We want to build a tracked inspection robot that goes into a building ahead of a fire crew. Our institute's workshop would make about 20 a year for the brigades in our research programme. The crew stays outside and needs colour and thermal pictures by radio, plus gas and temperature readings. The camera should look all the way round, from 30° down to 80° up. Expect smoke, dust, hose water (IP65) and air up to 40 °C, but not open flame.

It has to get through an 800 mm clear doorway and climb stairs of up to 35°, with 190 mm risers and 270 mm goings. Landings are often too tight to turn on, so it must climb equally well in both directions. Walking pace is enough, 0.9 m/s or so. It carries up to 15 kg of extra kit on top and runs for 2 hours on 48 V, which is what our chargers supply. Without the kit it should stay under 90 kg, so that four people can carry it. For the van it must pack into 1,000 mm of length and 650 mm of height. If power fails on a stair it must stay put. It also needs a stop button on the machine that works even when the software has hung.

Try to keep parts and bought-in items under 25,000 euros per robot. There's no money for tooling that only pays off in the hundreds, and our own people must be able to repair it.

## Design

**What the stairs ask for**

I size for the limits: 90 kg plus 15 kg is 105 kg, or 1,030 N. On 35° the slope takes 1,030 × sin 35° = 591 N. With 5% rolling drag that is about 633 N, or 317 N a side. On a wheel of 114.6 mm pitch radius this needs 36 N m.

A 190 mm riser over a 270 mm going puts the nosings 330 mm apart. The whole weight may land on one nosing under one small wheel. The 1,200 N I took there covers it at rest, but a sudden landing can double it to 2,060 N.

**Flippers at both ends**

A plain pair of tracks fails at the first step, because the riser is higher than an axle that stands 128 mm above the ground. With axles 620 mm apart it would also rest at times on a single nosing. Tracks long enough for three nosings need 3 × 330 + 256 = 1,246 mm, which breaks the packing length.

So the robot gets swinging tracked arms, 350 mm from axle to tip. Lowered 6.5°, their lower runs line up with the main tracks and give about 1,315 mm of contact, which is always at least three nosings. Raised, they leave the length at 876 mm. A front pair alone would climb forwards only, so there are two pairs.

Each pair shares one shaft across the hull. Four separate arms would handle uneven rubble better, but would add two motors, two drivers and two gearboxes. The cost aim decides this.

**Three things on one axle**

Main wheel, flipper wheel and arm all turn about the same line. The wheel shaft is a 50 mm tube of 7075 on two 61910 bearings, and the 30 mm flipper shaft runs through it. The main and flipper pulleys stand back to back on the tube's flange, so one motor drives three tracks on its side. The rear wheel is driven, and the main track turns the front one.

The arm is a 12 mm plate on the outboard side only. A second plate inboard would need its own bearing round the hub and would widen the robot. The price is that the idler at the tip leans under load.

**Driving the tracks**

Motors in line with the axle do not fit: two of 225 mm exceed the 392 mm inside width, and the flipper shaft fills the centre. They lie parallel to it instead, one behind the other. Chains of 44 and 54 links put them 64 mm apart, which leaves 4 mm between 60 mm square bodies.

- A 400 W servo gives 1.27 N m × 18 × 2 × 0.88 = 40 N m, against the 36 needed. Peak is 80.
- 3,000 rpm / 36 is 83 rpm. At 720 mm a turn that is 1.0 m/s.
- Turning on the spot with friction of 0.6 needs 0.6 × 1,030 × 0.62 / 4 = 96 N m. Over tracks 498 mm apart that is 22 N m a side.

At the peak the chain pulls 80 / 0.0527 = 1,520 N. A bridge with its own bearing holds the pinion's outer end and leads the pull into the side wall.

Five acetal road wheels a side carry the lower run. A sixth on a slide tensions the track.

**Lifting the robot on its arms**

The robot must also stand on its four tips with the arms almost level. Evenly loaded, that takes 515 N × 0.35 m = 180 N m a pair; an off-centre load needs some of the peak torque. A chain stage like that of the tracks would see 250 / 0.0527 = 4.7 kN at the peak, and would hold only by its brake. A worm wheel takes the load in less room, resists being driven backwards and lets the shaft through its middle.

A 200 W servo through 27:1 and 30:1 gives 0.64 × 27 × 0.9 × 30 × 0.4 = 187 N m, rated at 185, and swings 90° in about 4 s. The 185 rests on estimated efficiencies and is little above 180, so the lift is to be tested with the kit on. A fall on an arm could overload the teeth, so a wet clutch slips first: 8 faces × 0.10 × 8.9 kN × 35 mm = 250 N m.

The gearbox rides on its shaft and is clamped where it finds itself, with 2 mm of float each way. The welded hull therefore needs no machined gearbox seat.

**A hull that 20 a year can pay for**

A cast or moulded hull needs tooling. Laser-cut 5052 sheet, folded and TIG welded, needs none. The floor is 3 mm and the sides 4 mm. Only the four axle seats are faced and bored after welding.

Highly loaded turned and milled pieces are 7075 or steel, and the rest mostly 6061. Camera shells and sensor post are printed in PA12. Pulleys are cut with a stock module 6 hob and then side-cut to suit the T20 belt. Tracks, worm sets, servos, bearings and seals are bought.

The lid closes on foam squeezed from 2.5 to 1.6 mm by 18 screws, with washers as stops.

**Eyes and nose**

Zoom and thermal cameras share a sealed aluminium head that tilts from 45° down to 90° up. It sits on a pan table with ±180° and a slip ring. The modules' 5 W over an estimated 0.21 W/K warm the head 24 K above the air. That is 64 °C on a 40 °C day, and the zoom block is rated to 70. A plastic head would not shed this heat as well.

Gas and temperature are read in a folding post behind the camera.

**Power, stopping and cables**

A 48 V, 20 Ah pack holds 960 Wh, which allows 480 W on average over 2 hours. The stop button directly breaks the contactor's coil, the servo drivers' safe torque off and the stepper drivers' enable. The servo brakes close whenever supply is lost. Video runs from a converter ahead of the contactor, so the crew still sees after a stop.

No cable crosses a track or flipper joint. The lid's leads form one loom with a free coil, so that the lid lifts 250 mm before anything is unplugged.

**Building and mending it**

1. Weld, machine and paint the hull, then bolt in four hub cartridges built on the bench.
2. Fit track motors and chains, then lower in the closed flipper gearboxes and slide the cross shafts through.
3. Fit rails and road wheels. Each endless track goes on together with its two wheels, unstretched.
4. Press on the arms, then fit battery, electronics tray and lid.

A track change needs no work inside the hull. The battery is charged in place, so a flat pack means waiting.

**Check against the brief**

- **Doorway, 800 mm:** met, 728 over the hub caps.
- **Packing, 1,000 × 650 mm:** met, 876 × 566 with the flippers up.
- **Mass under 90 kg:** specified at 82 kg. The pieces add up to 81, and I allow 1 for the leads. To be weighed. Four people would carry 20.5 kg each, but their handles are not drawn yet.
- **Stairs of 35°, both ways:** drive torque comes to 36 of 40 N m, with the load shared evenly and 5% drag. The drag is a guess, so motor current must be measured on a stair. More on one side draws on the peak. Grip and balance are to be tested.
- **0.9 m/s:** met, 1.0.
- **15 kg on top:** included in the drive loads. Loose kit could slide off a climbing robot on to someone below: on 35° it pulls with 147 × sin 35° = 84 N. Four steel loops on the deck therefore take two 25 mm straps, which cross over the kit and come with the robot. Their ends must be tucked in, clear of the tracks. The hold of the straps and the sag of the deck are to be tested.
- **2 hours on 48 V:** to be tested. Climbing without a break would empty the pack sooner. Its 13 cells in series fill at 13 × 4.2 = 54.6 V; the buyer must confirm that the chargers reach this.
- **IP65:** to be tested for hull, camera and gas sensor. The shell of the sensor post misses it on purpose: it is open to the air it samples, and drained. Hose water can therefore reach the sensor, which is one sealed to IP65 by a membrane and a potted lead. The membrane may slow the readings, so the response is to be timed.
- **Air at 40 °C:** to be tested. The camera head should stay 6 K below the zoom block's limit, but the block itself runs warmer than the head. The battery and electronics in the closed hull need the same test.
- **Camera view:** met for pan travel (±180°), tilt travel (45° down and 90° up, against 30° and 80°) and the view ahead. Missed in part looking back, where the sensor post, the robot's own deck and any kit strapped to it hide some of the picture. Raised flippers hide part of the view to the sides. Below about 38° down, the hood starts to cut into the zoom window. A fixed colour camera at the lid's rear edge must show the way back. Its place and seal are still to be worked out. It also needs a larger network switch and a thicker loom, since all three network ports and all 15 ways are taken. Whether the rest may stay hidden is a question for the buyer.
- **Pictures, gas and temperature:** provided. Radio range is to be tested.
- **Holding on a stair:** to be tested. The brakes close without supply, and each track motor's must hold 591 / 2 × 0.1146 / 36 = 0.94 N m.
- **Stop without software:** met by the circuit.
- **25,000 euros:** not costed. Shared flipper shafts, folded sheet, printed shells, the stock hob and catalogue worm sets serve it. All pieces must be priced before release, and the belt maker asked whether ridge and cleats need a mould.
- **Repair by our own people:** to be tested. Tracks and arms come off from outside, and the tray's electronics from above.

Weak spots that stay open:

- The tip idler leans by an estimated 1.1° at the peak pull, and its flanges must keep the track on. If they fail to in a pull test, the arm plate must be thicker.
- The worm wheel's contact stress is estimated at 505 MPa when the clutch slips, where its bronze allows 520. A slip at 265 N m would use that up, so the clutch must be set lower unless the worm set's maker confirms more.
- The worm then thrusts with 250 / 0.0452 = 5.5 kN on its end cap. As a free beam a 6 mm cap would see 2.77 kN × 23 mm / 263 mm³, or about 240 MPa, which is its yield. The cap is therefore 10 mm thick: 2.77 kN × 23 mm / 807 mm³ is 79 MPa. The motor plate takes the thrust when the robot stands on its arms: 2.77 kN × 23 mm / 304 mm³ is 210 MPa. That is too near the yield of aluminium, so the plate is made of 42CrMo4 steel. Both need a load test before the first delivery.
- The rails reach down to 34 mm above the ground at the tracks' inboard edges, where the belly has 56. If rubble catches there, they need guards.

The rear camera and the handles are not yet in the model that follows. Nor are the two straps, which must be bought besides the pieces listed there. Next steps, all of which hold up its release:

1. Run the load test on the worm's end cap and motor plate.
2. Try the lashing loops with 15 kg on a 35° slope.
3. Choose the make of the sealed sensor and time its response.
4. Get the buyer's answer on the view, then place the rear camera.
5. Work out road wheel, pin and rail for 2,060 N, and add the handles.
6. Price all pieces, and ask the belt maker about a mould.

design.py (build123d, millimetres) builds the pieces and their assembly, and ends with product, the parts list, where each made piece names the folder of its shop programs. Its other words: bodies: what moves as one, the first standing still; joins: how the copies of a body hold; joints: a tree, each at 0 in the pose drawn; stops: copies that meet at the end of a range; couples: gears, screws, belts and cables; rolls: how it runs on the floor; cables: drawn only; order: each copy with the way it comes from, and how far; show: about six seconds of the product at work; along: threaded on before the wire is fixed; carries: the load of its use; yearly: how many are made in a year; spec: the ratings, loads, sizes and flows of such a product; drives: what moves each axis; tools: tool points with their payload. Part 1 of 5:

FILE: design.py
"""Tracked firefighting inspection robot: two main tracks, four tracked flippers, pan-tilt camera."""
from collections import defaultdict, namedtuple
from math import acos, asin, atan2, cos, degrees, hypot, pi, radians, sin, sqrt, tan

from build123d import *


# ---------------------------------------------------------------- sizes
# Hull sizes count from the middle between the axles: x to the right, y forward, z up.
HULL_L, HULL_W = 820, 400
WHEELBASE = 620
ARM_L = 350
FRONT_DOWN, REAR_DOWN = 34, 6  # flippers below the extended position
FLIPPER_SWING = 90  # each way from extended

# A turned piece: its steps outside and inside as (diameter, up to z), from z = 0.
Turned = namedtuple("Turned", "outside inside")
EDGE = 0.5  # lead-in chamfer
CLEAR = {3: 3.4, 4: 4.5, 5: 5.5, 6: 6.6, 8: 9}  # ISO 273 clearance holes
WASHER_T, SEAL_T = 1.6, 1  # ISO 7089 M6 and M8; bonded seals, and sealing washers when squeezed
SMALL_WASHER_T, WIDE_WASHER_T = 0.8, 2  # ISO 7089 M4, ISO 7093 M8
HEAVY_WASHER = {6: (17, 6.4, 3), 8: (23, 8.4, 4)}  # DIN 6340, over slots and wide holes
PILOT_29, PILOT_42 = 2.3, 3.3  # pilot holes of tapping screws

# Hull
FLOOR_T, SIDE_T, BEND_R = 3, 4, 4
BELLY_Z, BELLY_CHAMFER = -72, 28
FLOOR_Z = BELLY_Z + FLOOR_T
INNER_W = HULL_W - 2 * SIDE_T
LID_Z, LID_FLANGE_T, GASKET_T = 133, 3, 2.5
RIM_W, RIM_NARROW, RIM_T = 23, 14, 8  # at the screws and between them
RIM_Z = LID_Z - LID_FLANGE_T - WASHER_T - RIM_T
END_Y, MID_FLOOR_Z = (HULL_L - FLOOR_T) / 2, BELLY_Z + FLOOR_T / 2
FLOOR_LINE = [(-END_Y, RIM_Z), (-END_Y, MID_FLOOR_Z + BELLY_CHAMFER), (BELLY_CHAMFER - END_Y, MID_FLOOR_Z),
              (END_Y - BELLY_CHAMFER, MID_FLOOR_Z), (END_Y, MID_FLOOR_Z + BELLY_CHAMFER), (END_Y, RIM_Z)]
LID_SCREW_X, LID_SCREW_Y = 188, 398
LID_SCREWS = [(LID_SCREW_X * i / 3, LID_SCREW_Y * j / 3) for i in (-3, -1, 1, 3) for j in range(-3, 4) if 3 in (abs(i), abs(j))]
BULKHEAD_Y, BULKHEAD_T, BULKHEAD_H, BULKHEAD_W = 232, 2.5, 89, 312  # below the screws of the flipper motors
BULKHEAD_LINE = [(0, 0), (0, BULKHEAD_H - BULKHEAD_T / 2), (-22, BULKHEAD_H - BULKHEAD_T / 2)]
BULKHEAD_END_H, CHAIN_NOTCH = 20, (28, 4)  # width and sill; the sill lies 9 below the chains, which sag by 4
PAD_L, PAD_W, PAD_H, PAD_HOLES = 100, 20, 12, 80
SOCKET_X, SOCKET_Z = 110, 80  # charging socket in the front wall

# Lid
DECK_L, DECK_W, DECK_T = 748, 328, 2
REAR_DECK_Z, FRONT_DECK_Z = 157, 180
STEP_Y = (2, 34)
DECK_END = (DECK_L - DECK_T) / 2
DECK_LINE = [(-DECK_END, LID_Z), (-DECK_END, REAR_DECK_Z - DECK_T / 2), (STEP_Y[0], REAR_DECK_Z - DECK_T / 2),
             (STEP_Y[1], FRONT_DECK_Z - DECK_T / 2), (DECK_END, FRONT_DECK_Z - DECK_T / 2), (DECK_END, LID_Z)]
SWITCH_AT, START_AT, STOP_AT = (-62, -335), (0, -335), (62, -335)
GAUGE_AT, GAUGE, GAUGE_GLASS = (0, -262), (48, 36, 4), (40, 26)  # battery gauge
ANTENNAS_AT = [(-134, -237), (134, -237)]
VENT_AT, POST_AT, GLAND_AT, CAMERA_AT = (0, -138), (0, -80), (0, 125), (0, 243)
LASH_T, LASH_W, LASH_HOLES = 2, 15, 43  # loops for 25 mm webbing, before and behind the kit
LASH_LINE = [(-27, 1), (-14, 1), (-14, 9), (14, 9), (14, 1), (27, 1)]
LASHINGS_AT = [(x, y, z) for x in (-146, 146) for y, z in ((-32, REAR_DECK_Z), (140, FRONT_DECK_Z))]

# Tracks: T20 teeth and a guide ridge inside, cleats outside
TOOTH_PITCH, TOOTH_H, TOOTH_TIP, TOOTH_ANGLE = 20, 5, 6.5, 40  # DIN 7721 T20
PULLEY_TEETH, PULLEY_MODULE, PULLEY_SHIFT, PULLEY_BACKLASH = 36, 6, 1, 2.6  # a stock hob, side-cut to the 12.6 gap of DIN 7721 T20
PITCH_R = PULLEY_TEETH * TOOTH_PITCH / 2 / pi
PULLEY_D, TREAD_D = 226.4, 137
CORD = PITCH_R - PULLEY_D / 2  # the cords lie this far outside the pulley
TIP_PITCH_R = TREAD_D / 2 + TOOTH_H + CORD
TRACK_BACK, CLEAT_H = 3.4, 10
MAIN_W, MAIN_CLEATS, MAIN_CLEAT_L = 70, 54, 22
FLIPPER_W, FLIPPER_CLEATS, FLIPPER_CLEAT_L = 45, 28, 35
RIDGE_W, GUIDE_W, GUIDE_D = 7, 8, 214

# Stations along an axle, outward from the hull's side
MAIN_AT, FLIPPER_AT = 49, 116.5  # middles of the tracks
WEB_AT = 89  # where the two pulleys meet
ARM_AT, ARM_T = 144, 12
AXLE_PLATE_D, AXLE_PLATE_T, HUB_FACE_AT = 134, 10.5, 1  # let into the wall; faced and bored after welding
HOUSING_AT = -14
SHAFT_AT, SPROCKET_AT, HUB_BEARINGS_AT, HUB_SEAL_AT = -44, -33, (-4, 37), 52
BUSH_AT, INNER_SEAL_AT = 66, 87  # one bush a hub, so that a hub that leans does not pinch the cross shaft

# Hub cartridge
SPIGOT_D, HOUSING_PCD, HOUSING_FLATS, PULLEY_PCD = 95, 115, 116, 68
HUB_HOUSING = Turned([(94.95, 7), (92, 9.8), (94.95, 15), (132, 21), (80, 68), (76, 77)],
                     [(85, 3), (71.98, 7.35), (75, 10), (71.98, 63), (68, 74), (57, 77)])  # seats: 61910, DIN 472 72, seal 55 x 68
HOLLOW_SHAFT = Turned([(50, 11.5), (47.7, 14.5), (50.01, 93), (55, 118), (82, 128), (49.95, 138)], [(40, 138)])  # M50 x 1.5 for KM10
SPROCKET_KEY, SPROCKET_KEY_AT, SPROCKET_KEY_DEPTH, SPROCKET_KEYWAY = (6, 6, 18), 25, 3, 28.2  # a small DIN 6885 key, to suit the thin wall
SPROCKET_KEY_FLOOR = HOLLOW_SHAFT.outside[2][0] / 2 - SPROCKET_KEY_DEPTH
SHAFT_SLEEVE = Turned([(56, 29)], [(50.1, 29)])

# Pulleys: cups that stand back to back
WEB_T, RING_T, RING_SEAT_D, FLANGE_D, FLANGE_T = 5, 8, 211, 238, 2
MAIN_PULLEY_L, FLIPPER_PULLEY_L = MAIN_W + 2 + RING_T / 2, FLIPPER_W + 2 + RING_T / 2
WINDOW_RING, WINDOW_R, SPOKE_W, FLANGE_PCD, FLANGE_TAP = (86, 198), 9, 24, 217, 8
RING_BORE, RING_TAB_R, RING_TAB_W, MUD_GROOVE_AT, MUD_GROOVE_W = 226, 111, 14, 17, 14
HALF_TOOTH = 180 / PULLEY_TEETH

# Chain drive: ISO 606 08B
CHAIN_PITCH, ROLLER_D, SPROCKET_T = 12.7, 8.5, 7.2
WHEEL_TEETH, PINION_TEETH = 26, 13
CHAIN_LINKS = {"left": 44, "right": 54}
WHEEL_SPROCKET = Turned([(110, SPROCKET_T), (64, 22), (59, 29)], [(50.08, 29)])
SPROCKET_HOLES, SPROCKET_HOLE_D, SPROCKET_HOLE_PCD = 10, 14, 79
MOTOR_SPROCKET = Turned([(58, SPROCKET_T), (34, 17.5), (28, 18.5), (25.01, 25.5)], [(14, 25.5)])  # seat: 6805
SPROCKET_SCREW_AT = 12.5
TRACK_MOTOR_X, TRACK_MOTOR_Z = 150, -18
MOTOR_SQUARE, MOTOR_PILOT, MOTOR_PCD, MOTOR_SHAFT_D, MOTOR_SHAFT_L = 60, 50, 70, 14, 35  # 60 mm servo flange
MOTOR_KEY, MOTOR_KEY_AT, MOTOR_KEY_DEPTH, MOTOR_KEYWAY = (5, 5, 20), 24.5, 3, 9.3  # DIN 6885
TRACK_MOTOR_L, FLIPPER_MOTOR_L = 225, 195
BRACKET_T, BRACKET_W, BRACKET_FOOT, BRACKET_FOOT_T, BRACKET_SLOT, BRACKET_SLOT_AT = 8, 64, 26, 7, 6, -14
LIP_AT, LIP_T, LIP_H = PAD_L / 2 + 4, 10, 11
BRACKET_DROP = TRACK_MOTOR_Z - FLOOR_Z - PAD_H
SUPPORT_H, SUPPORT_T, SUPPORT_R, SUPPORT_GAP, SUPPORT_SCREWS = 36, 8.5, (23, 9), 70, 86  # a bridge over the pinion
SUPPORT_SEAT, SUPPORT_PASSAGE_D, SUPPORT_SINK_D = (36.98, 7), 34, 11
# The bridge's ear is screwed to a pad on the side wall. Its slots and those of the bracket's foot are wide enough for 1 mm of weld distortion.
TIE_AT, TIE_HOLES, TIE_W, TIE_T, TIE_R, TIE_REACH = 70, 28, 50, 8, 8, 84
TIE_SLOT_W, FOOT_SLOT_W = 10, 8
TIE_FACE = INNER_W / 2 - PAD_H - TRACK_MOTOR_X - BRACKET_T
# Chain guards: a roof that leans with the upper strand, a web on the inboard side, a nose, and two tabs on the wall
GUARD_T, GUARD_W, GUARD_R, GUARD_TAIL, GUARD_NOSE_H = 1, 37, 70, -100, 15
GUARDS = {"left": (12, 200), "right": (9, 262)}  # lean, length ahead of the axle
GUARD_TABS, GUARD_TAB, GUARD_STUD_Z, GUARD_SLOT_W = (-45, 165), (20, 17), 10, 76
GUARD_WEB = [(-88, 100), (-88, -36), (-66, -58), (70, -58), (70, 25), (106, 25), (106, 18), (300, 18), (300, 100)]  # y, z from the axle

# Road wheels and tension wheel; heights count from the axles toward their run of the track
ROAD_WHEEL = Turned([(50, 26)], [(23.9, 6), (21, 20), (23.9, 26)])  # seats: 6901, tight up to 60 C
WHEEL_PIN, WHEEL_PIN_BORE = Turned([(24, 13), (15, 14), (11.98, 40.2)], [(0, 40.2)]), 8.2
ROAD_WHEEL_Z, ROAD_PITCH = PULLEY_D / 2 - TOOTH_H - ROAD_WHEEL.outside[0][0] / 2, 95
ROAD_WHEELS = [(ROAD_WHEEL_Z, ROAD_PITCH * k) for k in range(-2, 3)]
RAIL_T, RAIL_H, RAIL_Z, RAIL_EAR_W = 10, 28, 80, 22
RAIL_EAR_L, RIB_HOLES, RAIL_EAR_Z = 44, 24, 50
RIB_Y, RIB_W, RIB_TOP = 175, 16, 112  # ribs on the wall take the wheels' overhang up to the rim; the front one also carries the tension wheel
RAIL_EARS = [(RAIL_EAR_Z, RIB_Y * k) for k in (-1, 0, 1)]
RAIL_SCREWS = [(z + u, x) for z, x in RAIL_EARS for u in (-RIB_HOLES / 2, RIB_HOLES / 2)]
TENSION_Z, TENSION_W, TENSION_SLOT_W, TENSION_LIFT = 36, 24, 7.2, 36  # the full lift takes up 6 mm of track
TENSION_WHEEL = (ROAD_WHEEL_Z, 15)  # behind the rib, which its screw must pass

# Flipper gearbox: z along the axle toward its cover, y up, the motor on -x
GEARBOX_X = 80
WORM_MODULE, WORM_WHEEL_TEETH, WORM_CENTRES, WORM_HELIX, WORM_BACKLASH = 3, 30, 63, 4.8, 0.3
WORM_LEAD = pi * WORM_MODULE / cos(radians(WORM_HELIX))
WORM_PITCH_D, WORM_ROOT_D, WORM_TIP_D = 35.7, 28.2, 41.7
WORM = Turned([(25.01, 12), (29, 18), (28, 35), (WORM_TIP_D, 81), (28, 98), (29, 104), (25.01, 116)], [(14, 34), (12, 116)])
WORM_L, WORM_KEYWAY_L = 116, 25
WORM_SHIM = (46.9, 37, 1)  # DIN 988, made up in steps of 0.02 until the worm has no end play
WORM_WHEEL, THROAT_D = Turned([(99, 24)], [(64, 24)]), 96.3
# The clutch hub is the gearbox's hollow output shaft: seats for 61908, M45 x 1.5 for the nut.
CLUTCH_HUB = Turned([(40.01, 13), (46, 17), (58, 20), (84, 24), (49.95, 69), (42.7, 72), (45, 87), (40.01, 100)], [(30, 35), (37.5, 65), (30, 100)])
CLUTCH_AT, CLUTCH_D, CLUTCH_FLATS, CLUTCH_FLATS_L = -36, 84, 46, 16.5
# The drum carries the wheel's bronze rim, which drives it by dowels; its slots drive the lined discs.
CLUTCH_DRUM = Turned([(63.97, 23.7), (90, 40.7)], [(50, 27.7), (84.8, 40.7)])
DRUM_SLOTS, DRUM_SLOT_W, DOWEL, DOWELS, DOWEL_PCD = 6, 12, (5, 12), 6, 73
DOWEL_HOLE_D = DOWEL[0] - 0.02  # drilled and reamed through drum and rim together
LINING_BORE, LINING_T, LINED_DISCS, CLUTCH_PLATE_T, PRESSURE_T = 54, 2, 4, 1.4, 5.5
CLUTCH_SPRING = (74, 46, 3, 3.9)  # 4.9 high when free: 8.9 kN as drawn, on the middle of the linings, and 14.8 kN when flat
BOX_HALF, BOX_TOP, BOX_BACK, BOX_FACE, BOX_WALL_D = 60, 92, -28, 28, 111
BOX_FLANK = [(BOX_HALF, 16), (53, -33)]  # it narrows below the worm
BOX_BOSS_D, BOX_BOSS_Z, BOX_LUG_D, BOX_LUG_T = 72, -38, 24, 10
BOX_POCKET_D, BOX_FLOOR, BOX_BEARINGS_AT = 101, -23, (-35, 51)
BOX_SEAT_D, OUTPUT_SEAT_D = 46.98, 61.98  # seats: 7005 and 61908
BOX_PASSAGE_D, BOX_TAPS = 56, {3: 8, 4: 10, 5: 13}  # depth of thread by size
# The gearbox rides on its shaft and is clamped to the stay where it finds itself: M8 in holes of 12 float by 2 each way.
STAY_T, STAY_HOLE_D, STAY_SCREWS = 4, 12, [(-52, -53), (52, -53), (30, 108)]
STAY_W, MILL_R = 27, 8.5
COVER_SCREWS = [(56 * cos(radians(a)), 56 * sin(radians(a))) for a in (30, 150, 210, 330)]
GEARBOX_COVER = Turned([(100.95, 2), (98, 4.8), (100.95, 7), (120, 11), (99, 21), (74, 32), (70, 45)],
                       [(93, 18), (68, 29.5), (OUTPUT_SEAT_D, 42), (BOX_PASSAGE_D, 45)])
MOTOR_PLATE_T, MOTOR_PLATE_W, MOTOR_PLATE_H, END_CAP_T = 10, 64, 88, 10
CAP_SPIGOT, CAP_RELIEF_D, MOTOR_RECESS, MOTOR_SINK = BOX_HALF - WORM_L / 2 - WORM_SHIM[2], 40, 3.5, (9.5, 5.5)
WORM_END_SCREWS = [(u, v) for u in (-10, 10) for v in (-37, 37)]
ENCODER_EARS, ENCODER_T = 72, 16

# Flipper
CROSS_D, CROSS_BORE, CROSS_L, PLUG_D, PLUG_TAP = 30, 20, HULL_W + 2 * (ARM_AT + ARM_T), 22, 14
CROSS_GROUND_D, BUSH = 29.94, (40.06, 30.06, 20)  # 29.96 with its chrome: 0.04 of play in the clutch hub, 0.07 in the pressed bushes
CROSS_END_D, CROSS_FLATS, CROSS_PRESS, CROSS_RAMP = 28.5, 26, 0.02, 3  # hexagon ends, which pass under the seals' lips
CLUTCH_KEY, CROSS_KEY_DEPTH, CROSS_KEYWAY = (8, 5, 110), 3, 17.2  # DIN 6885-3, with a holding screw
CLUTCH_KEYSEAT, KEY_SCREW_AT, KEY_TURN = (-33, 178), 71, 120  # two flats round from the arm, so that it faces up
ARM_ROOT_R, ARM_TIP_R, ARM_PCD = 102, 70, 64
ARM_RIM, ARM_POCKET_DEPTH, ARM_SPINE, ARM_RIBS, ARM_RIB_W = 4, 10, 44, (0, 95, 270), 3
ARM_BED, ARM_BED_AT = 60, 240  # the spine is wider along the slider's channel
# A road wheel carries the middle of the lower run. The arm has a seat for it on each edge, and so fits all four corners.
ARM_WHEEL_AT, ARM_WHEEL_SEAT_D, ARM_WHEEL_RIB_W = 178, 28, 12
RUN_LEAN = asin((PITCH_R - TIP_PITCH_R) / ARM_L)
ARM_WHEELS = [(ARM_WHEEL_AT * cos(RUN_LEAN) + ROAD_WHEEL_Z * sin(RUN_LEAN), edge * (ROAD_WHEEL_Z * cos(RUN_LEAN) - ARM_WHEEL_AT * sin(RUN_LEAN)))
              for edge in (-1, 1)]
ARM_HUB_AT = 101
CROSS_FLATS_L, RUN_OUT_D, RUN_OUT_L = ARM_AT + ARM_T - ARM_HUB_AT, 12, 4  # the flats run out with the mill's radius
ARM_HUB = Turned([(44, 34), (78, 43), (43.95, 54.8)], [(26.3, 54.8)])
THRUST_WASHER = Turned([(50, 6.8)], [(28.7, 3.5), (30.2, 6.8)])  # faced to leave 0.2 to the wheel's shaft
HUB_CAP, CAP_SINK_D = Turned([(84, 8)], [(22.5, 4), (28, 8)]), 12
IDLER_AT, IDLER_D = 90, 162
TIP_IDLER = Turned([(IDLER_D, 3), (TREAD_D, 50), (IDLER_D, 53)], [(14, 3), (28, 12), (31.98, 48), (33.7, 49.3), (31.98, 53)])  # 6002, DIN 472 32
IDLER_HOLLOWS, IDLER_BEARINGS_AT = ((39, 132, 5), (70, 132, 3)), (12, 39)  # hollows as (inside, outside, floor)
TIP_PIN, PIN_TAPS = Turned([(15, 35.7), (20, 41.7), (13.95, 47)], [(0, 47)]), {6: 12, 8: 16}
TIP_SPACER = Turned([(20, 18)], [(15.1, 18)])
SLIDER_W, SLIDER_T, SLIDER_ENDS, SLIDER_LUG, SLIDER_SCREW = 30, 6, (-102, 16), (14, 20), -95  # from the tip's axle
CHANNEL_DEPTH, TAKE_UP, SLIDER_SLOTS = 6, 5, ((0, 8), (SLIDER_SCREW, 6))  # slots as (place, screw)
JACK_X, JACK_BLOCK, JACK_SCREWS, JACK_Z = 226, (14, 34, 14), 22, 7

# Electrics
BATTERY, BATTERY_AT, BATTERY_PAD_T, STRAP_T = (170, 200, 78), (44, 85), 4, 1.5
CRADLE_Y = BATTERY[0] / 2 + 1.25
CRADLE_LINE = [(-CRADLE_Y, 20), (-CRADLE_Y, STRAP_T / 2), (CRADLE_Y, STRAP_T / 2), (CRADLE_Y, 20)]
BATTERY_Z = STRAP_T + 0.7 * BATTERY_PAD_T  # the strap squeezes the foam pad
STRAP_Y, STRAP_TOP = BATTERY[1] / 2 + 1.25, BATTERY_Z + BATTERY[2] - PAD_H + STRAP_T / 2
STRAP_SCREW_Y = BATTERY[1] / 2 + 12
STRAP_LINE = [(-STRAP_Y - 19, STRAP_T / 2), (-STRAP_Y, STRAP_T / 2), (-STRAP_Y, STRAP_TOP),
              (STRAP_Y, STRAP_TOP), (STRAP_Y, STRAP_T / 2), (STRAP_Y + 19, STRAP_T / 2)]
TRAY_Z, TRAY_T, TRAY_X, TRAY_Y = FLOOR_Z + BULKHEAD_H, 3, (-40, 154), (-20, 228)
TRAY_SCREWS = [(x, BULKHEAD_Y - 14) for x in (-25, 140)]
DRIVER_Y, DRIVER_Z, RESISTOR_Z = 62, 78, 89
STUD_COLLAR = 0.8
EAR, EAR_T = 6, 2  # a cased unit's fixing holes lie this far beyond its ends
Unit = namedtuple("Unit", "size plugs")
UNITS = {"Servo driver": Unit((88, 60, 24), [(-30, -12), (-10, -12), (10, -12), (30, -12), (-20, 10)]),
         "Computer": Unit((100, 72, 32), [(-30, -22), (0, -22), (30, -22)]),
         "Network switch": Unit((64, 44, 22), [(-24, 0), (-8, 0), (8, 0), (24, 0)]),
         "Radio": Unit((72, 48, 22), [(-27, 0), (-9, 0), (9, 0), (27, 0)]),
         "Converter": Unit((64, 48, 24), [(-20, 0), (0, 0), (20, 0)]),
         "Contactor": Unit((44, 40, 46), [(-12, 8), (12, 8), (0, -11)]),
         "Brake chopper": Unit((60, 40, 22), [(-16, 0), (16, 0)]),
         "Brake resistor": Unit((98, 48, 26), [(0, 0)]),
         **dict.fromkeys(("Fuse holder", "Charge fuse holder"), Unit((50, 24, 22), [(-16, 0), (16, 0)]))}
# Each track motor's driver hangs on the wall that the motor's tail points at.
DRIVERS = {"right track": ("left", -DRIVER_Y), "front flippers": ("left", DRIVER_Y), "left track": ("right", -DRIVER_Y), "rear flippers": ("right", DRIVER_Y)}
ON_WALLS = {**{f"{name} driver": ("Servo driver", *spot, DRIVER_Z) for name, spot in DRIVERS.items()},
            "charge fuse": ("Charge fuse holder", "left", 165, DRIVER_Z),
            "chopper": ("Brake chopper", "left", -185, DRIVER_Z), "resistor": ("Brake resistor", "right", -185, RESISTOR_Z)}
CLINCH_HOLE = {3: 4.2, 4: 5.4, 5: 6.4, 8: 10.5}
ON_TRAY = {"Computer": (88, 170, 0), "Network switch": (-8, 165, 90), "Radio": (-8, 62, 90),
           "Converter": (8, -80, 90), "Contactor": (-105, -170, 0), "Fuse holder": (-10, -180, 0)}  # x, y, turned by
PLUG, PLUG_H = 12, 8
# The lid's leads are laced into one loom. It makes one free coil between a clip on the tray's pillar and one under the deck, so that
# the lid lifts 250 mm; the coil reaches neither chains nor brake resistor. Its two branches are clipped along the deck.
LOOM_AT, LOOM_R, LOOM_PILLAR_H = (-10, -12), 60, 85
LOOM_D, BRANCH_D, BRANCH_X, BRANCH_CLIPS = 16, 12, -52, {"rear": (-130, -205), "front": (100,)}
CLIP_WALL, CLIP_W, CLIP_TAB_T, CLIP_REACH = 2.5, 12, 1.6, 7
BOARD_T, PILLAR_H, BOARD_MARGIN, TERMINAL_H = 1.6, 8, 5, 10
CONTROL_BOARD, CONTROL_AT = (120, 110), (88, 52)
POWER_BOARD, POWER_AT = (116, 92), (-90, -68)
CONTROL_PLUGS = {"supply": (-38, -47), "coil": (-23, -47), "stop": (-9, -47), "start": (4, -47), "can": (18, -47), "sensor": (36, -47),
                 "radio": (-40, 47), "switch": (-28, 47), "computer": (-13, 47), "pan": (5.5, 47), "tilt": (25.5, 47), "microphone": (40, 47),
                 "front encoder": (52, 14), "rear encoder": (52, -14)}
POWER_PLUGS = {"battery": (-39, -22), "contactor": (-49, -8), "plus": (-49, 10), "minus": (-49, 28), "converter": (3, -21),
               "chopper": (39, -2), "switch": (-8, -38), "precharge": (34, -38), **{f"driver {k + 1}": (20 * k - 20, 32) for k in range(4)}}

# Camera: z from the front deck
CAMERA_FLANGE_D, CAMERA_FLANGE_T, CAMERA_PCD, CAMERA_PAD_T = 172, 8, 152, 4
BASE_Z, BASE_TOP, BASE_D, HOOD_D, SHELL = CAMERA_FLANGE_T + CAMERA_PAD_T, 75, 130, 118, 3
TILT_Z = 179
BASE_PCD, LEAD_IN_Z = 110, 48
MICROPHONE_Z, MICROPHONE_TURN = 153, -42
SLOT_W, SLOT_FROM, SLOT_BACK = 46, 106, 26  # the hood's opening
PAN_MODULE, PAN_TEETH, PAN_PINION_TEETH, PAN_BACKLASH = 1, 48, 20, 0.1
PAN_CENTRES = PAN_MODULE * (PAN_TEETH + PAN_PINION_TEETH) / 2
SPINDLE_Z, PAN_BEARINGS_Z, PAN_GEAR_Z, YOKE_Z, YOKE_T, YOKE_PCD = 48, (52, 68), 78, 88, 4, 36
# DIN 471 20, a sliding seat for the lower 6804, a press seat for the upper one, and the table's pilot
PAN_SPINDLE = Turned([(19.98, 2.7), (19, 4), (19.98, 19), (20.01, 27), (23, 30), (50, 40), (19.97, 43)], [(12.6, 43)])
STEPPER, STEPPER_L, STEPPER_HOLES, STEPPER_PILOT, STEPPER_SHAFT = 28, 54, 22, 14, (6, 16)
CHEEK_X, CHEEK_T, CHEEK_W, CHEEK_FOOT, CHEEK_SCREWS = 31, 7, 38, 62, 14
CHEEK_TOE, CHEEK_TOE_SCREWS = (11, 34, 5), [(-44, -11), (-44, 11)]  # the left cheek unscrews from above
TILT_CENTRES, TILT_TEETH, TILT_PITCH, TILT_PULLEY_X, TILT_PULLEY_W = 71.7, (20, 40), 2, 40, 8  # GT2 belt of 204
PAN_SEAT_D, PAN_SEAT_L, TILT_SEAT_D, TILT_SEAT_L = 32.04, 7, 19.04, 8  # 6804; 6800 behind its seal; outer rings bonded
TILT_SEAL, TILT_HUB_X, TILT_HUB_D = (12, 19.2, 3), (30.4, 39.6), 28
TILT_BEARING_X = TILT_HUB_X[0] + TILT_SEAL[2]
TILT_RANGE = (-45, 90)  # the deck hides what lies much lower
TILT_STOP_R, TILT_STOP_ANGLE, TILT_STOP_D, TILT_STOP_DEPTH = 32, 250, 6, 3  # a peg on the left cheek, in a groove of the head
WELL_DROP, WELL_T, WELL_GROOVE, CHEEK_WEB, HOOD_GAP = 55.3, 1.5, 1.5, 3, 1  # the head's well; its floor slopes out through the opening
CHEEK_WAY, CHEEK_WAY_D = (18, 103), 12  # cable way under the well
SKIRT_SEAL, COLLAR_T, FLANGE_O_RING = (96, 108, 6), 2, 128
# The table's skirt is the seal's land, and is turned in one chucking with the bore for the spindle's pilot
SKIRT_Z, TABLE_GAP, TABLE_SINK = BASE_TOP + 1, 68, 2.5
PAN_TABLE = Turned([(111.85, 10.6), (109, 13.4), (111.85, 23)], [(SKIRT_SEAL[1], 9), (100, 12), (20, 16), (100, 23)])
SLIP_RING, SLIP_STUB = (12.5, 32), (6, 8)  # diameter and length
SLIP_LEADS = {"tilt": (-3, 0), "tilt encoder": (0, -3), "microphone": (3, 0), "video": (0, 3)}
RING_STAY_X, RING_STAY_Z, RING_STAY_T = -27, 43, 1.5
HOME_AT, HOME_SWITCH, HOME_GAP, MAGNET = (0, 38), (5, 12), 2, (6, 3)  # the pan's datum
STEPPER_SHIFT = 1  # sets the gears' backlash and the belt's tension
TILT_LEAN = 16  # the tilt motor lies behind the cable way
HOOD_SCREW_Z, HOOD_SCREWS = 95, (60, 120, 240, 300)
HEAD_R, HEAD_BAND_R, HEAD_HALF, HEAD_FACE, HEAD_FACE_W = 54.5, 53, 30, 44, 38
HEAD_ROOM_R, HEAD_ROOM_FRONT, HEAD_FLOOR, HEAD_SEAT_D, TRUNNION_D = 44, 40, 27.5, 90.3, 9.97  # the trunnions slip into their bearings
ZOOM, ZOOM_AT, ZOOM_WINDOW, WINDOW_T = (36, 56, 32), (4, -9), 28, 2
THERMAL, THERMAL_AT, THERMAL_WINDOW = (21, 24, 21), (19, 18.5), 14
VIDEO, VIDEO_AT = (35, 28, 21), (-10, 19.5)  # the video encoder's left face is in line with the thermal camera's
HEAD_COVER_T, HEAD_SCREW_R, HEAD_SCREWS, HEAD_TAP = 8, 40, (100, 180, 260), 8
HEAD_COVER = Turned([(TRUNNION_D, 6.6), (TILT_SEAL[0], 10), (97, 13.5), (90.25, 14.7), (88, 16.8), (90.25, 18)], [(6, 18)])
HEAD_SPLIT, COVER_INSIDE = HEAD_COVER.outside[2][1] - TILT_PULLEY_X, HEAD_COVER_T - HEAD_HALF
# Each module lies on a pad of the cover, in thermal paste: (forward, upward, the module's left face)
HEAD_PADS = [((-24, 32), (-25, -7), -ZOOM[0] / 2), ((7, 32), (8, 29), -THERMAL[0] / 2), ((-24, -10), (8, 29), -THERMAL[0] / 2)]
SCREW_GRIP, SINK_D, HEAD_WAY = 4, 6.5, (10, 4)  # under the M3 heads; length and depth of the lead's channel

# Sensor post: z from the rear deck
POST_FOOT_D, POST_PAD_T, POST_PCD, POST_TURN = 94, 6, 76, 30
HINGE_Z, HINGE_D, HINGE_T, POST_SEAT_Z = 64, 50, 13, 10
POST_FOLD, HINGE_GRIP, LUG_R, LUG_H, LUG_FROM, LUG_ANGLE = 90, 6.5, (17, 23), 5, -165, 60  # the foot's lug stops both ends
CHAMBER_R, POST_WAY_D, POST_WAY_Y = (8.5, 15.5), 5.5, 3.7  # the cable passes round the bolt
POST_SPRING, POST_SPRINGS = (12, 5.2, 0.6, 0.7), 5  # 0.95 high when free: in series they give 490 N over 1.25 mm
NECK_D, POST_D, POST_CUP_Z, POST_CAP_Z, POST_TOP = 21, 48, 110, 160, 252
SENSOR_Z, CAP_SCREW_R = POST_CAP_Z + 12, 23.1
POST_CAP = Turned([(POST_D, POST_TOP - POST_CAP_Z)], [(40, POST_TOP - POST_CAP_Z - 4), (0, POST_TOP - POST_CAP_Z)])

# The hull is sealed at the deck, also under camera and post. Leads as (diameter, x, y)
DECK_HOLE, DRAIN_W = 20, 6
SEALED_LEADS = {"Pan": [(3, 0, 0), (2, 0, 5)], "Spindle": [(3, -3, -1), (2, 0.5, -4), (2, 3, -1), (2, 0, 4)], "Post": [(3, 0, POST_WAY_Y)]}

ON_BASE = (Align.CENTER, Align.CENTER, Align.MIN)
BELOW = (Align.CENTER, Align.CENTER, Align.MAX)


# ---------------------------------------------------------------- sketches and features that pieces share
def polar(radius, angle):
    return radius * cos(radians(angle)), radius * sin(radians(angle))


def bolt_circle(diameter, count, first=0):
    return [polar(diameter / 2, first + 360 * k / count) for k in range(count)]


def pair(distance):
    return [(-distance / 2, 0), (distance / 2, 0)]


def board_holes(size):
    return [(i * (size[0] / 2 - BOARD_MARGIN), j * (size[1] / 2 - BOARD_MARGIN)) for i in (-1, 1) for j in (-1, 1)]


def contour(steps, out):
    """(r, z) along the steps of a shaft (out = 1) or a bore (out = -1), with lead-in chamfers."""
    points, start = [], 0
    for k, (d, end) in enumerate(steps):
        r = d / 2
        free = [d > 0 and end - start > 3 * EDGE and (n not in range(len(steps)) or out * (d - steps[n][0]) >= 4) for n in (k - 1, k + 1)]
        points += [(r - out * EDGE, start), (r, start + EDGE)] if free[0] else [(r, start)]
        points += [(r, end - EDGE), (r - out * EDGE, end)] if free[1] else [(r, end)]
        start = end
    return points


def half_section(points):
    with BuildSketch(Plane.XZ) as section:
        Polygon(*points, align=None)
    return section.sketch


def turned(shape):
    return half_section(contour(shape.outside, 1) + contour(shape.inside, -1)[::-1])


def folded(line, thickness, radius, closed=False):
    """Section of a folded sheet about its middle line; closed: with all that it encloses."""
    with BuildSketch() as section:
        with BuildLine() as middle:
            FilletPolyline(*line, radius=radius + thickness / 2)
        sides = [middle.wire().offset_2d(thickness / 2, side=side, closed=False) for side in (Side.LEFT, Side.RIGHT)]
        ends = [sorted((side @ 0, side @ 1), key=lambda p: (p - Vector(line[0])).length) for side in sides]
        outer = max(sides, key=lambda side: side.length)
        edges = [*outer.edges(), Edge.make_line(outer @ 0, outer @ 1)] if closed else [*sides[0].edges(), *sides[1].edges(), *map(Edge.make_line, *ends)]
        make_face(edges)
    return section.sketch


def lobe(r0, r1, length):
    """Two circles on the x axis and the tangents between them."""
    touch = 90 - degrees(asin((r0 - r1) / length))
    (x0, y0), (x1, y1) = polar(r0, touch), polar(r1, touch)
    with BuildSketch() as outline:
        with BuildLine():
            ThreePointArc((x0, y0), (-r0, 0), (x0, -y0))
            Line((x0, -y0), (length + x1, -y1))
            ThreePointArc((length + x1, -y1), (length + r1, 0), (length + x1, y1))
            Line((length + x1, y1), (x0, y0))
        make_face()
    return outline.sketch


def blended(outline):
    """An outline with the mill's radius in its inside corners."""
    with BuildSketch() as milled:
        add(outline)
        offset(amount=MILL_R)
        offset(amount=-MILL_R)
    return milled.sketch


def round_lobe(r0, r1, length, count, first=0):
    """Evenly spaced places round a lobe, from its -x end anticlockwise, each with x pointing outward."""
    lean = asin((r0 - r1) / length)
    wrap, run = r0 * (pi / 2 + lean), length * cos(lean)
    half = wrap + run + r1 * (pi / 2 - lean)
    spots = []
    for k in range(count):
        s = (first + 2 * half * k / count + half) % (2 * half) - half
        side, s = (1 if s >= 0 else -1), abs(s)
        if s <= wrap + run:
            spots.append(Rot(0, 0, 180 + side * degrees(min(s, wrap) / r0)) * Pos(r0, side * max(s - wrap, 0)))
        else:
            spots.append(Pos(length, 0) * Rot(0, 0, -side * degrees((half - s) / r1)) * Pos(r1, 0))
    return spots


def tooth_gaps(module, teeth, shift=0.0, backlash=0.0, helix=0.0, angle=20):
    """The gaps of an involute gear, the first one on the x axis."""
    pitch_r = module * teeth / 2 / cos(radians(helix))
    base_r, root_r, tip_r = pitch_r * cos(radians(angle)), pitch_r + (shift - 1.25) * module, pitch_r + 1.25 * module
    play = backlash - 2 * shift * module * tan(radians(angle))

    def involute(r):
        pressure = acos(min(base_r / r, 1))
        return tan(pressure) - pressure

    def flank(r, side):
        return polar(r, side * degrees(pi / 2 / teeth + play / 2 / pitch_r + involute(r) - involute(pitch_r)))

    foot_r = max(base_r, root_r)
    with BuildSketch() as gap:
        with BuildLine():
            for side in (-1, 1):
                ThreePointArc(*[flank(r, side) for r in (foot_r, (foot_r + tip_r) / 2, tip_r)])
                if foot_r > root_r:
                    Line(flank(root_r, side), flank(foot_r, side))
            for r in (root_r, tip_r):
                Line(flank(r, -1), flank(r, 1))
        make_face()
    with BuildSketch() as gaps:
        with PolarLocations(0, teeth):
            add(gap.sketch)
    return gaps.sketch


def chain_radius(teeth):
    return CHAIN_PITCH / 2 / sin(pi / teeth)


def chain_centres(links):
    free = links - (WHEEL_TEETH + PINION_TEETH) / 2
    return CHAIN_PITCH / 4 * (free + sqrt(free ** 2 - 2 * ((WHEEL_TEETH - PINION_TEETH) / pi) ** 2))


def roller_seats(teeth):
    """The gaps of a sprocket, the first one on the x axis."""
    seat_r, flank = ROLLER_D / 2 + 0.1, 25
    with BuildSketch() as gaps:
        with PolarLocations(chain_radius(teeth), teeth):
            add(lobe(seat_r, seat_r + 5 * sin(radians(flank)), 5))
    return gaps.sketch


def holes(diameter, points, start, end, plane=Plane.XY):
    """Drills the piece in hand at these points of a plane, from start to end along its normal."""
    with Locations(*[plane.location * Pos(*p, (start + end) / 2) for p in points]):
        Cylinder(diameter / 2, abs(end - start), mode=Mode.SUBTRACT)


def bosses(diameter, points, start, end, plane=Plane.XY):
    with Locations(*[plane.location * Pos(*p, (start + end) / 2) for p in points]):
        Cylinder(diameter / 2, abs(end - start))


def block(xs, ys, zs, mode=Mode.ADD):
    with Locations((sum(xs) / 2, sum(ys) / 2, sum(zs) / 2)):
        Box(*[abs(b - a) for a, b in (xs, ys, zs)], mode=mode)


def span(width):
    return -width / 2, width / 2


def slots(plane, width, points, travel, angle=0):
    with BuildSketch(plane) as outlines:
        with Locations(*points):
            SlotCenterToCenter(travel, width, rotation=angle)
    return outlines.sketch


def lead_in(diameter, mouth):
    """Chamfers a bore at a plane whose normal points out of it."""
    with Locations(mouth):
        Cone(diameter / 2 - EDGE, diameter / 2 + EDGE, 2 * EDGE, align=BELOW, mode=Mode.SUBTRACT)


def keyway(width, reach, length):
    """A hub's keyway on +x."""
    block((0, reach), span(width), (0, length), Mode.SUBTRACT)


def key_outline(width, length, floor, middle):
    """A round-ended key or its seat on the +x side of a shaft along z."""
    with BuildSketch(Plane.YZ.offset(floor)) as outline:
        with Locations((0, middle)):
            SlotOverall(length, width, rotation=90)
    return outline.sketch


AXIS = [(0, 0)]
FORWARD = Plane(origin=(0, 0, 0), x_dir=(0, 0, 1), z_dir=(0, 1, 0))  # points as (z, x), depths along y


# ---------------------------------------------------------------- hull and lid
def unit_ears(name):
    return pair(UNITS[name].size[0] + 2 * EAR)


def make_hull_floor():
    with BuildPart() as floor:
        extrude(Plane.YZ * folded(FLOOR_LINE, FLOOR_T, BEND_R), INNER_W / 2, both=True)
        holes(22.4, [(SOCKET_Z, SOCKET_X)], END_Y - FLOOR_T, END_Y + FLOOR_T, FORWARD)
    return floor.part


def make_side_plate():
    with BuildPart() as side:
        extrude(folded(FLOOR_LINE, FLOOR_T, BEND_R, closed=True), SIDE_T, dir=(0, 0, 1))
        with BuildSketch():
            with Locations(*pair(WHEELBASE)):
                add(six_screw_flange(AXLE_PLATE_D + 0.4))
        extrude(amount=SIDE_T, mode=Mode.SUBTRACT)
    return side.part


def rim_frame(inset):
    """The rim's outline, widened round each screw."""
    with BuildSketch() as opening:
        Rectangle(HULL_W - 2 * RIM_NARROW, HULL_L - 2 * RIM_NARROW)
        with Locations(*LID_SCREWS):
            Circle(RIM_W - (HULL_W / 2 - LID_SCREW_X), mode=Mode.SUBTRACT)
        fillet(opening.vertices(), 6)
    with BuildSketch() as frame:
        RectangleRounded(HULL_W - 2 * inset, HULL_L - 2 * inset, 2)
        add(opening.sketch, mode=Mode.SUBTRACT)
    return frame.sketch


def make_rim():
    with BuildPart() as rim:
        extrude(rim_frame(0), RIM_T)
        holes(5, LID_SCREWS, 0, RIM_T)
    return rim.part


def six_screw_flange(across):
    """A hexagon with its corners rounded about the hub's screws."""
    margin = (across - HOUSING_PCD) / 2
    with BuildSketch() as outline:
        RegularPolygon(HOUSING_PCD / 2, 6)
        offset(amount=margin)
    return outline.sketch


def make_axle_plate():
    with BuildPart() as plate:
        extrude(six_screw_flange(AXLE_PLATE_D), AXLE_PLATE_T)
        holes(SPIGOT_D, AXIS, 0, AXLE_PLATE_T)
        lead_in(SPIGOT_D, Plane.XY.offset(AXLE_PLATE_T))
        holes(8, bolt_circle(HOUSING_PCD, 6), 0, AXLE_PLATE_T)
    return plate.part


def make_bulkhead():
    with BuildPart() as bulkhead:
        extrude(Plane.YZ * folded(BULKHEAD_LINE, BULKHEAD_T, BULKHEAD_T), BULKHEAD_W / 2, both=True)
        block(span(INNER_W), span(BULKHEAD_T), (0, BULKHEAD_END_H))
        with Locations(*pair(BULKHEAD_W + CHAIN_NOTCH[0])):
            block(span(CHAIN_NOTCH[0]), span(BULKHEAD_T), (CHAIN_NOTCH[1], BULKHEAD_END_H), Mode.SUBTRACT)
        holes(56, [(44, 66 * k) for k in (-1, 0, 1)], -BULKHEAD_T, BULKHEAD_T, FORWARD)
        holes(CLINCH_HOLE[4], [(x, y - BULKHEAD_Y) for x, y in TRAY_SCREWS], BULKHEAD_H - BULKHEAD_T, BULKHEAD_H)
    return bulkhead.part


def make_pad(length, between, thread):
    with BuildPart() as pad:
        Box(length, PAD_W, PAD_H, align=ON_BASE)
        holes(thread, pair(between), 0, PAD_H)
    return pad.part


def make_floor_pad():
    return make_pad(PAD_L, PAD_HOLES, 6)


def make_drive_pad():
    return make_pad(TIE_W, TIE_HOLES, 8)


def rib_holes(*places):
    return [(x + u, 0) for x in places for u in span(RIB_HOLES)]


def make_rib(*places):
    """x points down from the axles' height."""
    with BuildPart() as rib:
        block((-RIB_TOP, -BELLY_Z), span(RIB_W), (0, PAD_H))
        holes(6, rib_holes(*places), 0, PAD_H)
    return rib.part


def make_wall_rib():
    return make_rib(RAIL_EAR_Z)


def make_tension_rib():
    return make_rib(RAIL_EAR_Z, -TENSION_Z)


def make_torque_stay():
    """A frame that leads a gearbox's torque into bulkhead, floor, end wall and rim."""
    (x0, _), (x1, _), (x2, y2) = STAY_SCREWS
    near, far = BULKHEAD_Y + BULKHEAD_T / 2 - WHEELBASE / 2, (HULL_L - WHEELBASE) / 2 - FLOOR_T
    slope, edge = BELLY_CHAMFER - FLOOR_T / 2 * (1 - tan(pi / 8)), BOX_LUG_D / 2
    sill, post = FLOOR_Z + STAY_W, far - STAY_W
    with BuildPart() as stay:
        with BuildSketch() as outline:
            Polygon((near, FLOOR_Z), (far - slope, FLOOR_Z), (far, FLOOR_Z + slope), (far, RIM_Z), (x2 - edge, RIM_Z), (x2 - edge, y2 - edge),
                    (post, y2 - edge - STAY_W), (post, sill + post - x1), (x1, sill), (x0, sill), (near, sill + x0 - near), align=None)
            fillet([v for v in outline.vertices() if v.X > near and (v.X < far or v.Y < 0)], BEND_R)
        extrude(amount=STAY_T)
        holes(CLINCH_HOLE[8], STAY_SCREWS, 0, STAY_T)
    return stay.part


def make_lid_gasket():
    """Closed-cell EPDM foam at its free thickness; the washers in its holes stop the lid at 36% squeeze."""
    with BuildPart() as gasket:
        extrude(rim_frame(2), GASKET_T)
        holes(12.4, LID_SCREWS, 0, GASKET_T)
    return gasket.part


def make_lid_flange():
    with BuildPart() as flange:
        with BuildSketch():
            RectangleRounded(HULL_W, HULL_L, 2)
            RectangleRounded(DECK_W - 3 * DECK_T, DECK_L - 3 * DECK_T, 4, mode=Mode.SUBTRACT)
        extrude(amount=LID_FLANGE_T)
        holes(CLEAR[5], LID_SCREWS, 0, LID_FLANGE_T)
    return flange.part


def make_lid_deck():
    with BuildPart() as deck:
        extrude(Plane.YZ * folded(DECK_LINE, DECK_T, DECK_T), DECK_W / 2 - DECK_T, both=True)
        through = REAR_DECK_Z - DECK_T, FRONT_DECK_Z
        holes(22.4, [SWITCH_AT, STOP_AT, GAUGE_AT], *through)  # IEC 60947-5-1 panel holes
        holes(16.3, [START_AT, *ANTENNAS_AT], *through)
        holes(12.3, [VENT_AT, GLAND_AT], *through)
        with Locations(POST_AT):
            holes(DECK_HOLE, AXIS, *through)
            holes(CLINCH_HOLE[4], bolt_circle(POST_PCD, 3, POST_TURN), *through)
        with Locations(CAMERA_AT):
            holes(DECK_HOLE, [(0, 0), (PAN_CENTRES, 0)], *through)
            holes(CLINCH_HOLE[5], bolt_circle(CAMERA_PCD, 4, 45), *through)
        for x, y, _ in LASHINGS_AT:
            holes(CLINCH_HOLE[4], [(x, y + v) for v in span(LASH_HOLES)], *through)
    return deck.part


def make_lashing_loop():
    """The webbing passes through it from side to side."""
    with BuildPart() as loop:
        extrude(Plane.YZ * folded(LASH_LINE, LASH_T, LASH_T), LASH_W / 2, both=True)
        holes(CLEAR[4], [(0, y) for y in span(LASH_HOLES)], 0, LASH_T)
    return loop.part


def make_lid_cheek():
    with BuildPart() as cheek:
        extrude(folded(DECK_LINE, DECK_T, DECK_T, closed=True), DECK_T, dir=(0, 0, 1))
    return cheek.part


# ---------------------------------------------------------------- wheels and tracks
def make_hub_housing():
    with BuildPart() as housing:
        revolve(turned(HUB_HOUSING), Axis.Z)
        extrude(hexagon(HOUSING_FLATS), HUB_HOUSING.outside[-1][1], mode=Mode.INTERSECT)
        holes(CLEAR[8], bolt_circle(HOUSING_PCD, 6), 0, HUB_HOUSING.outside[3][1])
    return housing.part


def make_hollow_shaft():
    width, _, length = SPROCKET_KEY
    with BuildPart() as shaft:
        revolve(turned(HOLLOW_SHAFT), Axis.Z)
        extrude(key_outline(width, length, SPROCKET_KEY_FLOOR, SPROCKET_KEY_AT), width, mode=Mode.SUBTRACT)
        holes(6, bolt_circle(PULLEY_PCD, 6), HOLLOW_SHAFT.outside[3][1], HOLLOW_SHAFT.outside[4][1])
    return shaft.part


def make_turned(shape):
    with BuildPart() as piece:
        revolve(turned(shape), Axis.Z)
    return piece.part


def make_shaft_sleeve():
    return make_turned(SHAFT_SLEEVE)


def pulley_blank(length):
    """With a groove for the track's ridge; the wide pulley has a mud groove on each side of it."""
    middle, rim = (RING_T / 2 + length) / 2, []
    mud = [(middle + u, MUD_GROOVE_W) for u in span(2 * MUD_GROOVE_AT)] if length == MAIN_PULLEY_L else []
    for z, width in sorted([(middle, GUIDE_W), *mud]):
        rim += [(PULLEY_D, z - width / 2), (GUIDE_D, z + width / 2)]
    return Turned([(RING_SEAT_D, RING_T / 2), *rim, (PULLEY_D, length)], [(50, WEB_T), (200, WEB_T + 3), (209, length)])

def pulley_windows():
    with BuildSketch() as windows:
        Circle(WINDOW_RING[1] / 2)
        Circle(WINDOW_RING[0] / 2, mode=Mode.SUBTRACT)
        with PolarLocations(0, 3):
            Rectangle(PULLEY_D, SPOKE_W, mode=Mode.SUBTRACT)
        fillet(windows.vertices(), WINDOW_R)
    return windows.sketch


def make_pulley(length):
    with BuildPart() as pulley:
        revolve(turned(pulley_blank(length)), Axis.Z)
        extrude(tooth_gaps(PULLEY_MODULE, PULLEY_TEETH, PULLEY_SHIFT, PULLEY_BACKLASH), length, mode=Mode.SUBTRACT)
        extrude(pulley_windows(), WEB_T, dir=(0, 0, 1), mode=Mode.SUBTRACT)
        holes(CLEAR[6], bolt_circle(PULLEY_PCD, 6), 0, WEB_T)
    return pulley.part


def make_main_pulley():
    with BuildPart() as pulley:
        add(make_pulley(MAIN_PULLEY_L))
        holes(4, bolt_circle(FLANGE_PCD, 6, HALF_TOOTH), MAIN_PULLEY_L - FLANGE_TAP, MAIN_PULLEY_L)
    return pulley.part


def make_flipper_pulley():
    return make_pulley(FLIPPER_PULLEY_L)


def make_ring(outside, inside, thickness):
    with BuildPart() as ring:
        Cylinder(outside / 2, thickness, align=ON_BASE)
        holes(inside, AXIS, 0, thickness)
    return ring.part


def make_pulley_flange():
    with BuildPart() as flange:
        add(make_ring(FLANGE_D, FLANGE_PCD - 12, FLANGE_T))
        holes(CLEAR[4], bolt_circle(FLANGE_PCD, 6, HALF_TOOTH), 0, FLANGE_T)
    return flange.part


def make_middle_ring():
    """The two pulleys centre and clamp it by six tabs."""
    with BuildPart() as ring:
        add(make_ring(FLANGE_D, RING_BORE, RING_T))
        with PolarLocations(RING_TAB_R, 6, HALF_TOOTH):
            Box(RING_TAB_W, RING_TAB_W, RING_T, align=ON_BASE)
        holes(RING_SEAT_D + 0.5, AXIS, 0, RING_T)
    return ring.part


def make_track(small_r, length, width, cleats, cleat_l, first=0):
    """An endless T20 belt with guide ridge and cleats, about its middle plane; its cords lie on the pitch line."""
    teeth = round(lobe(PITCH_R, small_r, length).wire().length / TOOTH_PITCH)

    def band(offset):
        return lobe(PITCH_R + offset, small_r + offset, length)

    with BuildPart() as track:
        with BuildSketch():
            add(band(TRACK_BACK))
            with Locations(*round_lobe(PITCH_R, small_r, length, cleats)):
                top = TRACK_BACK + CLEAT_H + 1
                Polygon((0, -cleat_l / 2 - 1), (top, -cleat_l / 2), (top, cleat_l / 2), (0, cleat_l / 2 + 1), align=None)
            add(band(TRACK_BACK + CLEAT_H), mode=Mode.INTERSECT)
            add(band(-CORD), mode=Mode.SUBTRACT)
            with Locations(*round_lobe(PITCH_R, small_r, length, teeth, first)):
                tip = -CORD - TOOTH_H + 0.1
                root = TOOTH_TIP + 2 * (-1 - tip) * tan(radians(TOOTH_ANGLE / 2))
                Polygon((tip, -TOOTH_TIP / 2), (-1, -root / 2), (-1, root / 2), (tip, TOOTH_TIP / 2), align=None)
        extrude(amount=width / 2, both=True)
        with BuildSketch():
            add(band(0))
            add(band(-CORD - TOOTH_H), mode=Mode.SUBTRACT)
        extrude(amount=RIDGE_W / 2, both=True)
    return track.part


def make_main_track():
    return make_track(PITCH_R, WHEELBASE, MAIN_W, MAIN_CLEATS, MAIN_CLEAT_L, PITCH_R * radians(REAR_DOWN))


def make_flipper_track():
    return make_track(TIP_PITCH_R, ARM_L, FLIPPER_W, FLIPPER_CLEATS, FLIPPER_CLEAT_L)


def make_track_rail():
    """Carries the road wheels of one side; x points down."""
    with BuildPart() as rail:
        with BuildSketch() as outline:
            with Locations((RAIL_Z, 0)):
                Rectangle(RAIL_H, 2 * ROAD_WHEELS[-1][1] + RAIL_H)
            with Locations(*RAIL_EARS):
                Rectangle(RAIL_EAR_L, RAIL_EAR_W)
            fillet(outline.vertices(), 8)
        extrude(amount=RAIL_T)
        holes(CLEAR[6], RAIL_SCREWS, 0, RAIL_T)
        holes(8, ROAD_WHEELS, 0, RAIL_T)
    return rail.part


def make_rail_bracket():
    """Carries the tension wheel, and slides up on its slot; x points up."""
    foot = TENSION_Z - RIB_HOLES / 2 - TENSION_LIFT
    with BuildPart() as bracket:
        extrude(slots(Plane.XY, TENSION_W, [((foot + ROAD_WHEEL_Z) / 2, 0)], ROAD_WHEEL_Z - foot), RAIL_T)
        extrude(slots(Plane.XY, TENSION_W, [(ROAD_WHEEL_Z, TENSION_WHEEL[1] / 2)], TENSION_WHEEL[1], 90), RAIL_T)
        extrude(slots(Plane.XY, TENSION_SLOT_W, [(TENSION_Z - TENSION_LIFT / 2, 0)], RIB_HOLES + TENSION_LIFT), RAIL_T, mode=Mode.SUBTRACT)
        holes(8, [TENSION_WHEEL], 0, RAIL_T)
    return bracket.part


def make_road_wheel():
    return make_turned(ROAD_WHEEL)


def make_wheel_pin():
    with BuildPart() as pin:
        revolve(turned(WHEEL_PIN), Axis.Z)
        holes(WHEEL_PIN_BORE, AXIS, 0, WHEEL_PIN.outside[-1][1])
    return pin.part


# ---------------------------------------------------------------- track drive
def make_wheel_sprocket():
    """Hard-anodised 7075, like a motorcycle's: 30 MPa on the first tooth at the peak pull."""
    with BuildPart() as sprocket:
        revolve(turned(WHEEL_SPROCKET), Axis.Z)
        extrude(roller_seats(WHEEL_TEETH), SPROCKET_T, mode=Mode.SUBTRACT)
        holes(SPROCKET_HOLE_D, bolt_circle(SPROCKET_HOLE_PCD, SPROCKET_HOLES, 180 / SPROCKET_HOLES), 0, SPROCKET_T)
        keyway(SPROCKET_KEY[0], SPROCKET_KEYWAY, WHEEL_SPROCKET.inside[0][1])
    return sprocket.part


def make_motor_sprocket():
    with BuildPart() as sprocket:
        revolve(turned(MOTOR_SPROCKET), Axis.Z)
        extrude(roller_seats(PINION_TEETH), SPROCKET_T, mode=Mode.SUBTRACT)
        keyway(MOTOR_KEY[0], MOTOR_KEYWAY, MOTOR_SPROCKET.inside[0][1])
        holes(4, [(0, SPROCKET_SCREW_AT)], MOTOR_KEYWAY, 20, Plane.YZ)
    return sprocket.part


def make_motor_bracket(ahead):
    """It slides on its slots to tension the chain; a screw in the lip at its front end pushes on the pad and holds it."""
    sole, lip = -BRACKET_DROP, (ahead * LIP_AT, ahead * (LIP_AT + LIP_T))
    with BuildPart() as bracket:
        block(span(BRACKET_W), (sole, BRACKET_W / 2), (0, BRACKET_T))
        block(span(PAD_L), (sole, SUPPORT_R[1]), (0, BRACKET_T))
        holes(6, pair(SUPPORT_SCREWS), 0, BRACKET_T)
        block((-ahead * PAD_L / 2, lip[1]), (sole, sole + BRACKET_FOOT_T), (-BRACKET_FOOT, BRACKET_T))
        block(lip, (sole - LIP_H, sole), (-BRACKET_FOOT, BRACKET_T))
        holes(6, [(sole - LIP_H / 2, BRACKET_SLOT_AT)], *lip, Plane.YZ)
        holes(MOTOR_PILOT, AXIS, 0, BRACKET_T)
        holes(CLEAR[5], bolt_circle(MOTOR_PCD, 4, 45), 0, BRACKET_T)
        spots = [(BRACKET_SLOT_AT, x) for x in span(PAD_HOLES)]
        extrude(slots(FORWARD.offset(sole), FOOT_SLOT_W, spots, BRACKET_SLOT, 90), BRACKET_FOOT_T, mode=Mode.SUBTRACT)
    return bracket.part


def make_left_motor_bracket():
    return make_motor_bracket(-1)


def make_right_motor_bracket():
    return make_motor_bracket(1)


def tie_screws():
    return [(TIE_AT, y) for y in span(TIE_HOLES)]


def make_pinion_support():
    """Its bearing takes two thirds of the chain's pull off the gearbox, which is left with 280 N rated and 560 N at the peak.
    Its ear leads that pull into the plane of the side wall, so that the drive cannot pitch on the floor."""
    under = SUPPORT_H - SUPPORT_T
    with BuildPart() as support:
        with BuildSketch():
            with PolarLocations(0, 2):
                add(lobe(*SUPPORT_R, SUPPORT_SCREWS / 2))
        extrude(amount=SUPPORT_H)
        with BuildSketch(Plane.XY.offset(TIE_FACE)):
            RectangleRounded(TIE_REACH, TIE_W, TIE_R, align=(Align.MIN, Align.CENTER))
        extrude(amount=-TIE_T)
        extrude(slots(Plane.XY, TIE_SLOT_W, tie_screws(), BRACKET_SLOT), TIE_FACE, mode=Mode.SUBTRACT)
        block(span(SUPPORT_GAP), span(SUPPORT_GAP), (0, under), Mode.SUBTRACT)
        holes(SUPPORT_SEAT[0], AXIS, under, under + SUPPORT_SEAT[1])
        lead_in(SUPPORT_SEAT[0], Plane(origin=(0, 0, under), z_dir=(0, 0, -1)))
        holes(SUPPORT_PASSAGE_D, AXIS, under, SUPPORT_H)
        holes(CLEAR[6], pair(SUPPORT_SCREWS), 0, SUPPORT_H)
        holes(SUPPORT_SINK_D, pair(SUPPORT_SCREWS), under, SUPPORT_H)
    return support.part


def chain_slope(links):
    return degrees(asin(-TRACK_MOTOR_Z / chain_centres(links)))


def chain_pins(links):
    large, small = chain_radius(WHEEL_TEETH), chain_radius(PINION_TEETH)
    return round_lobe(large, small, chain_centres(links), links, large * radians(REAR_DOWN + chain_slope(links)))


def make_chain(links):
    radii, centres, pins = (chain_radius(WHEEL_TEETH), chain_radius(PINION_TEETH)), chain_centres(links), chain_pins(links)
    with BuildPart() as chain:
        with BuildSketch(Plane.XY.offset(4), Plane.XY.offset(-7.5)):
            add(lobe(*[r + 4.5 for r in radii], centres))
            add(lobe(*[r - 4.5 for r in radii], centres), mode=Mode.SUBTRACT)
            with Locations(*pins):
                Circle(5.9)
        extrude(amount=3.5)
        with Locations(*pins):
            Cylinder(ROLLER_D / 2, 8)
    return chain.part
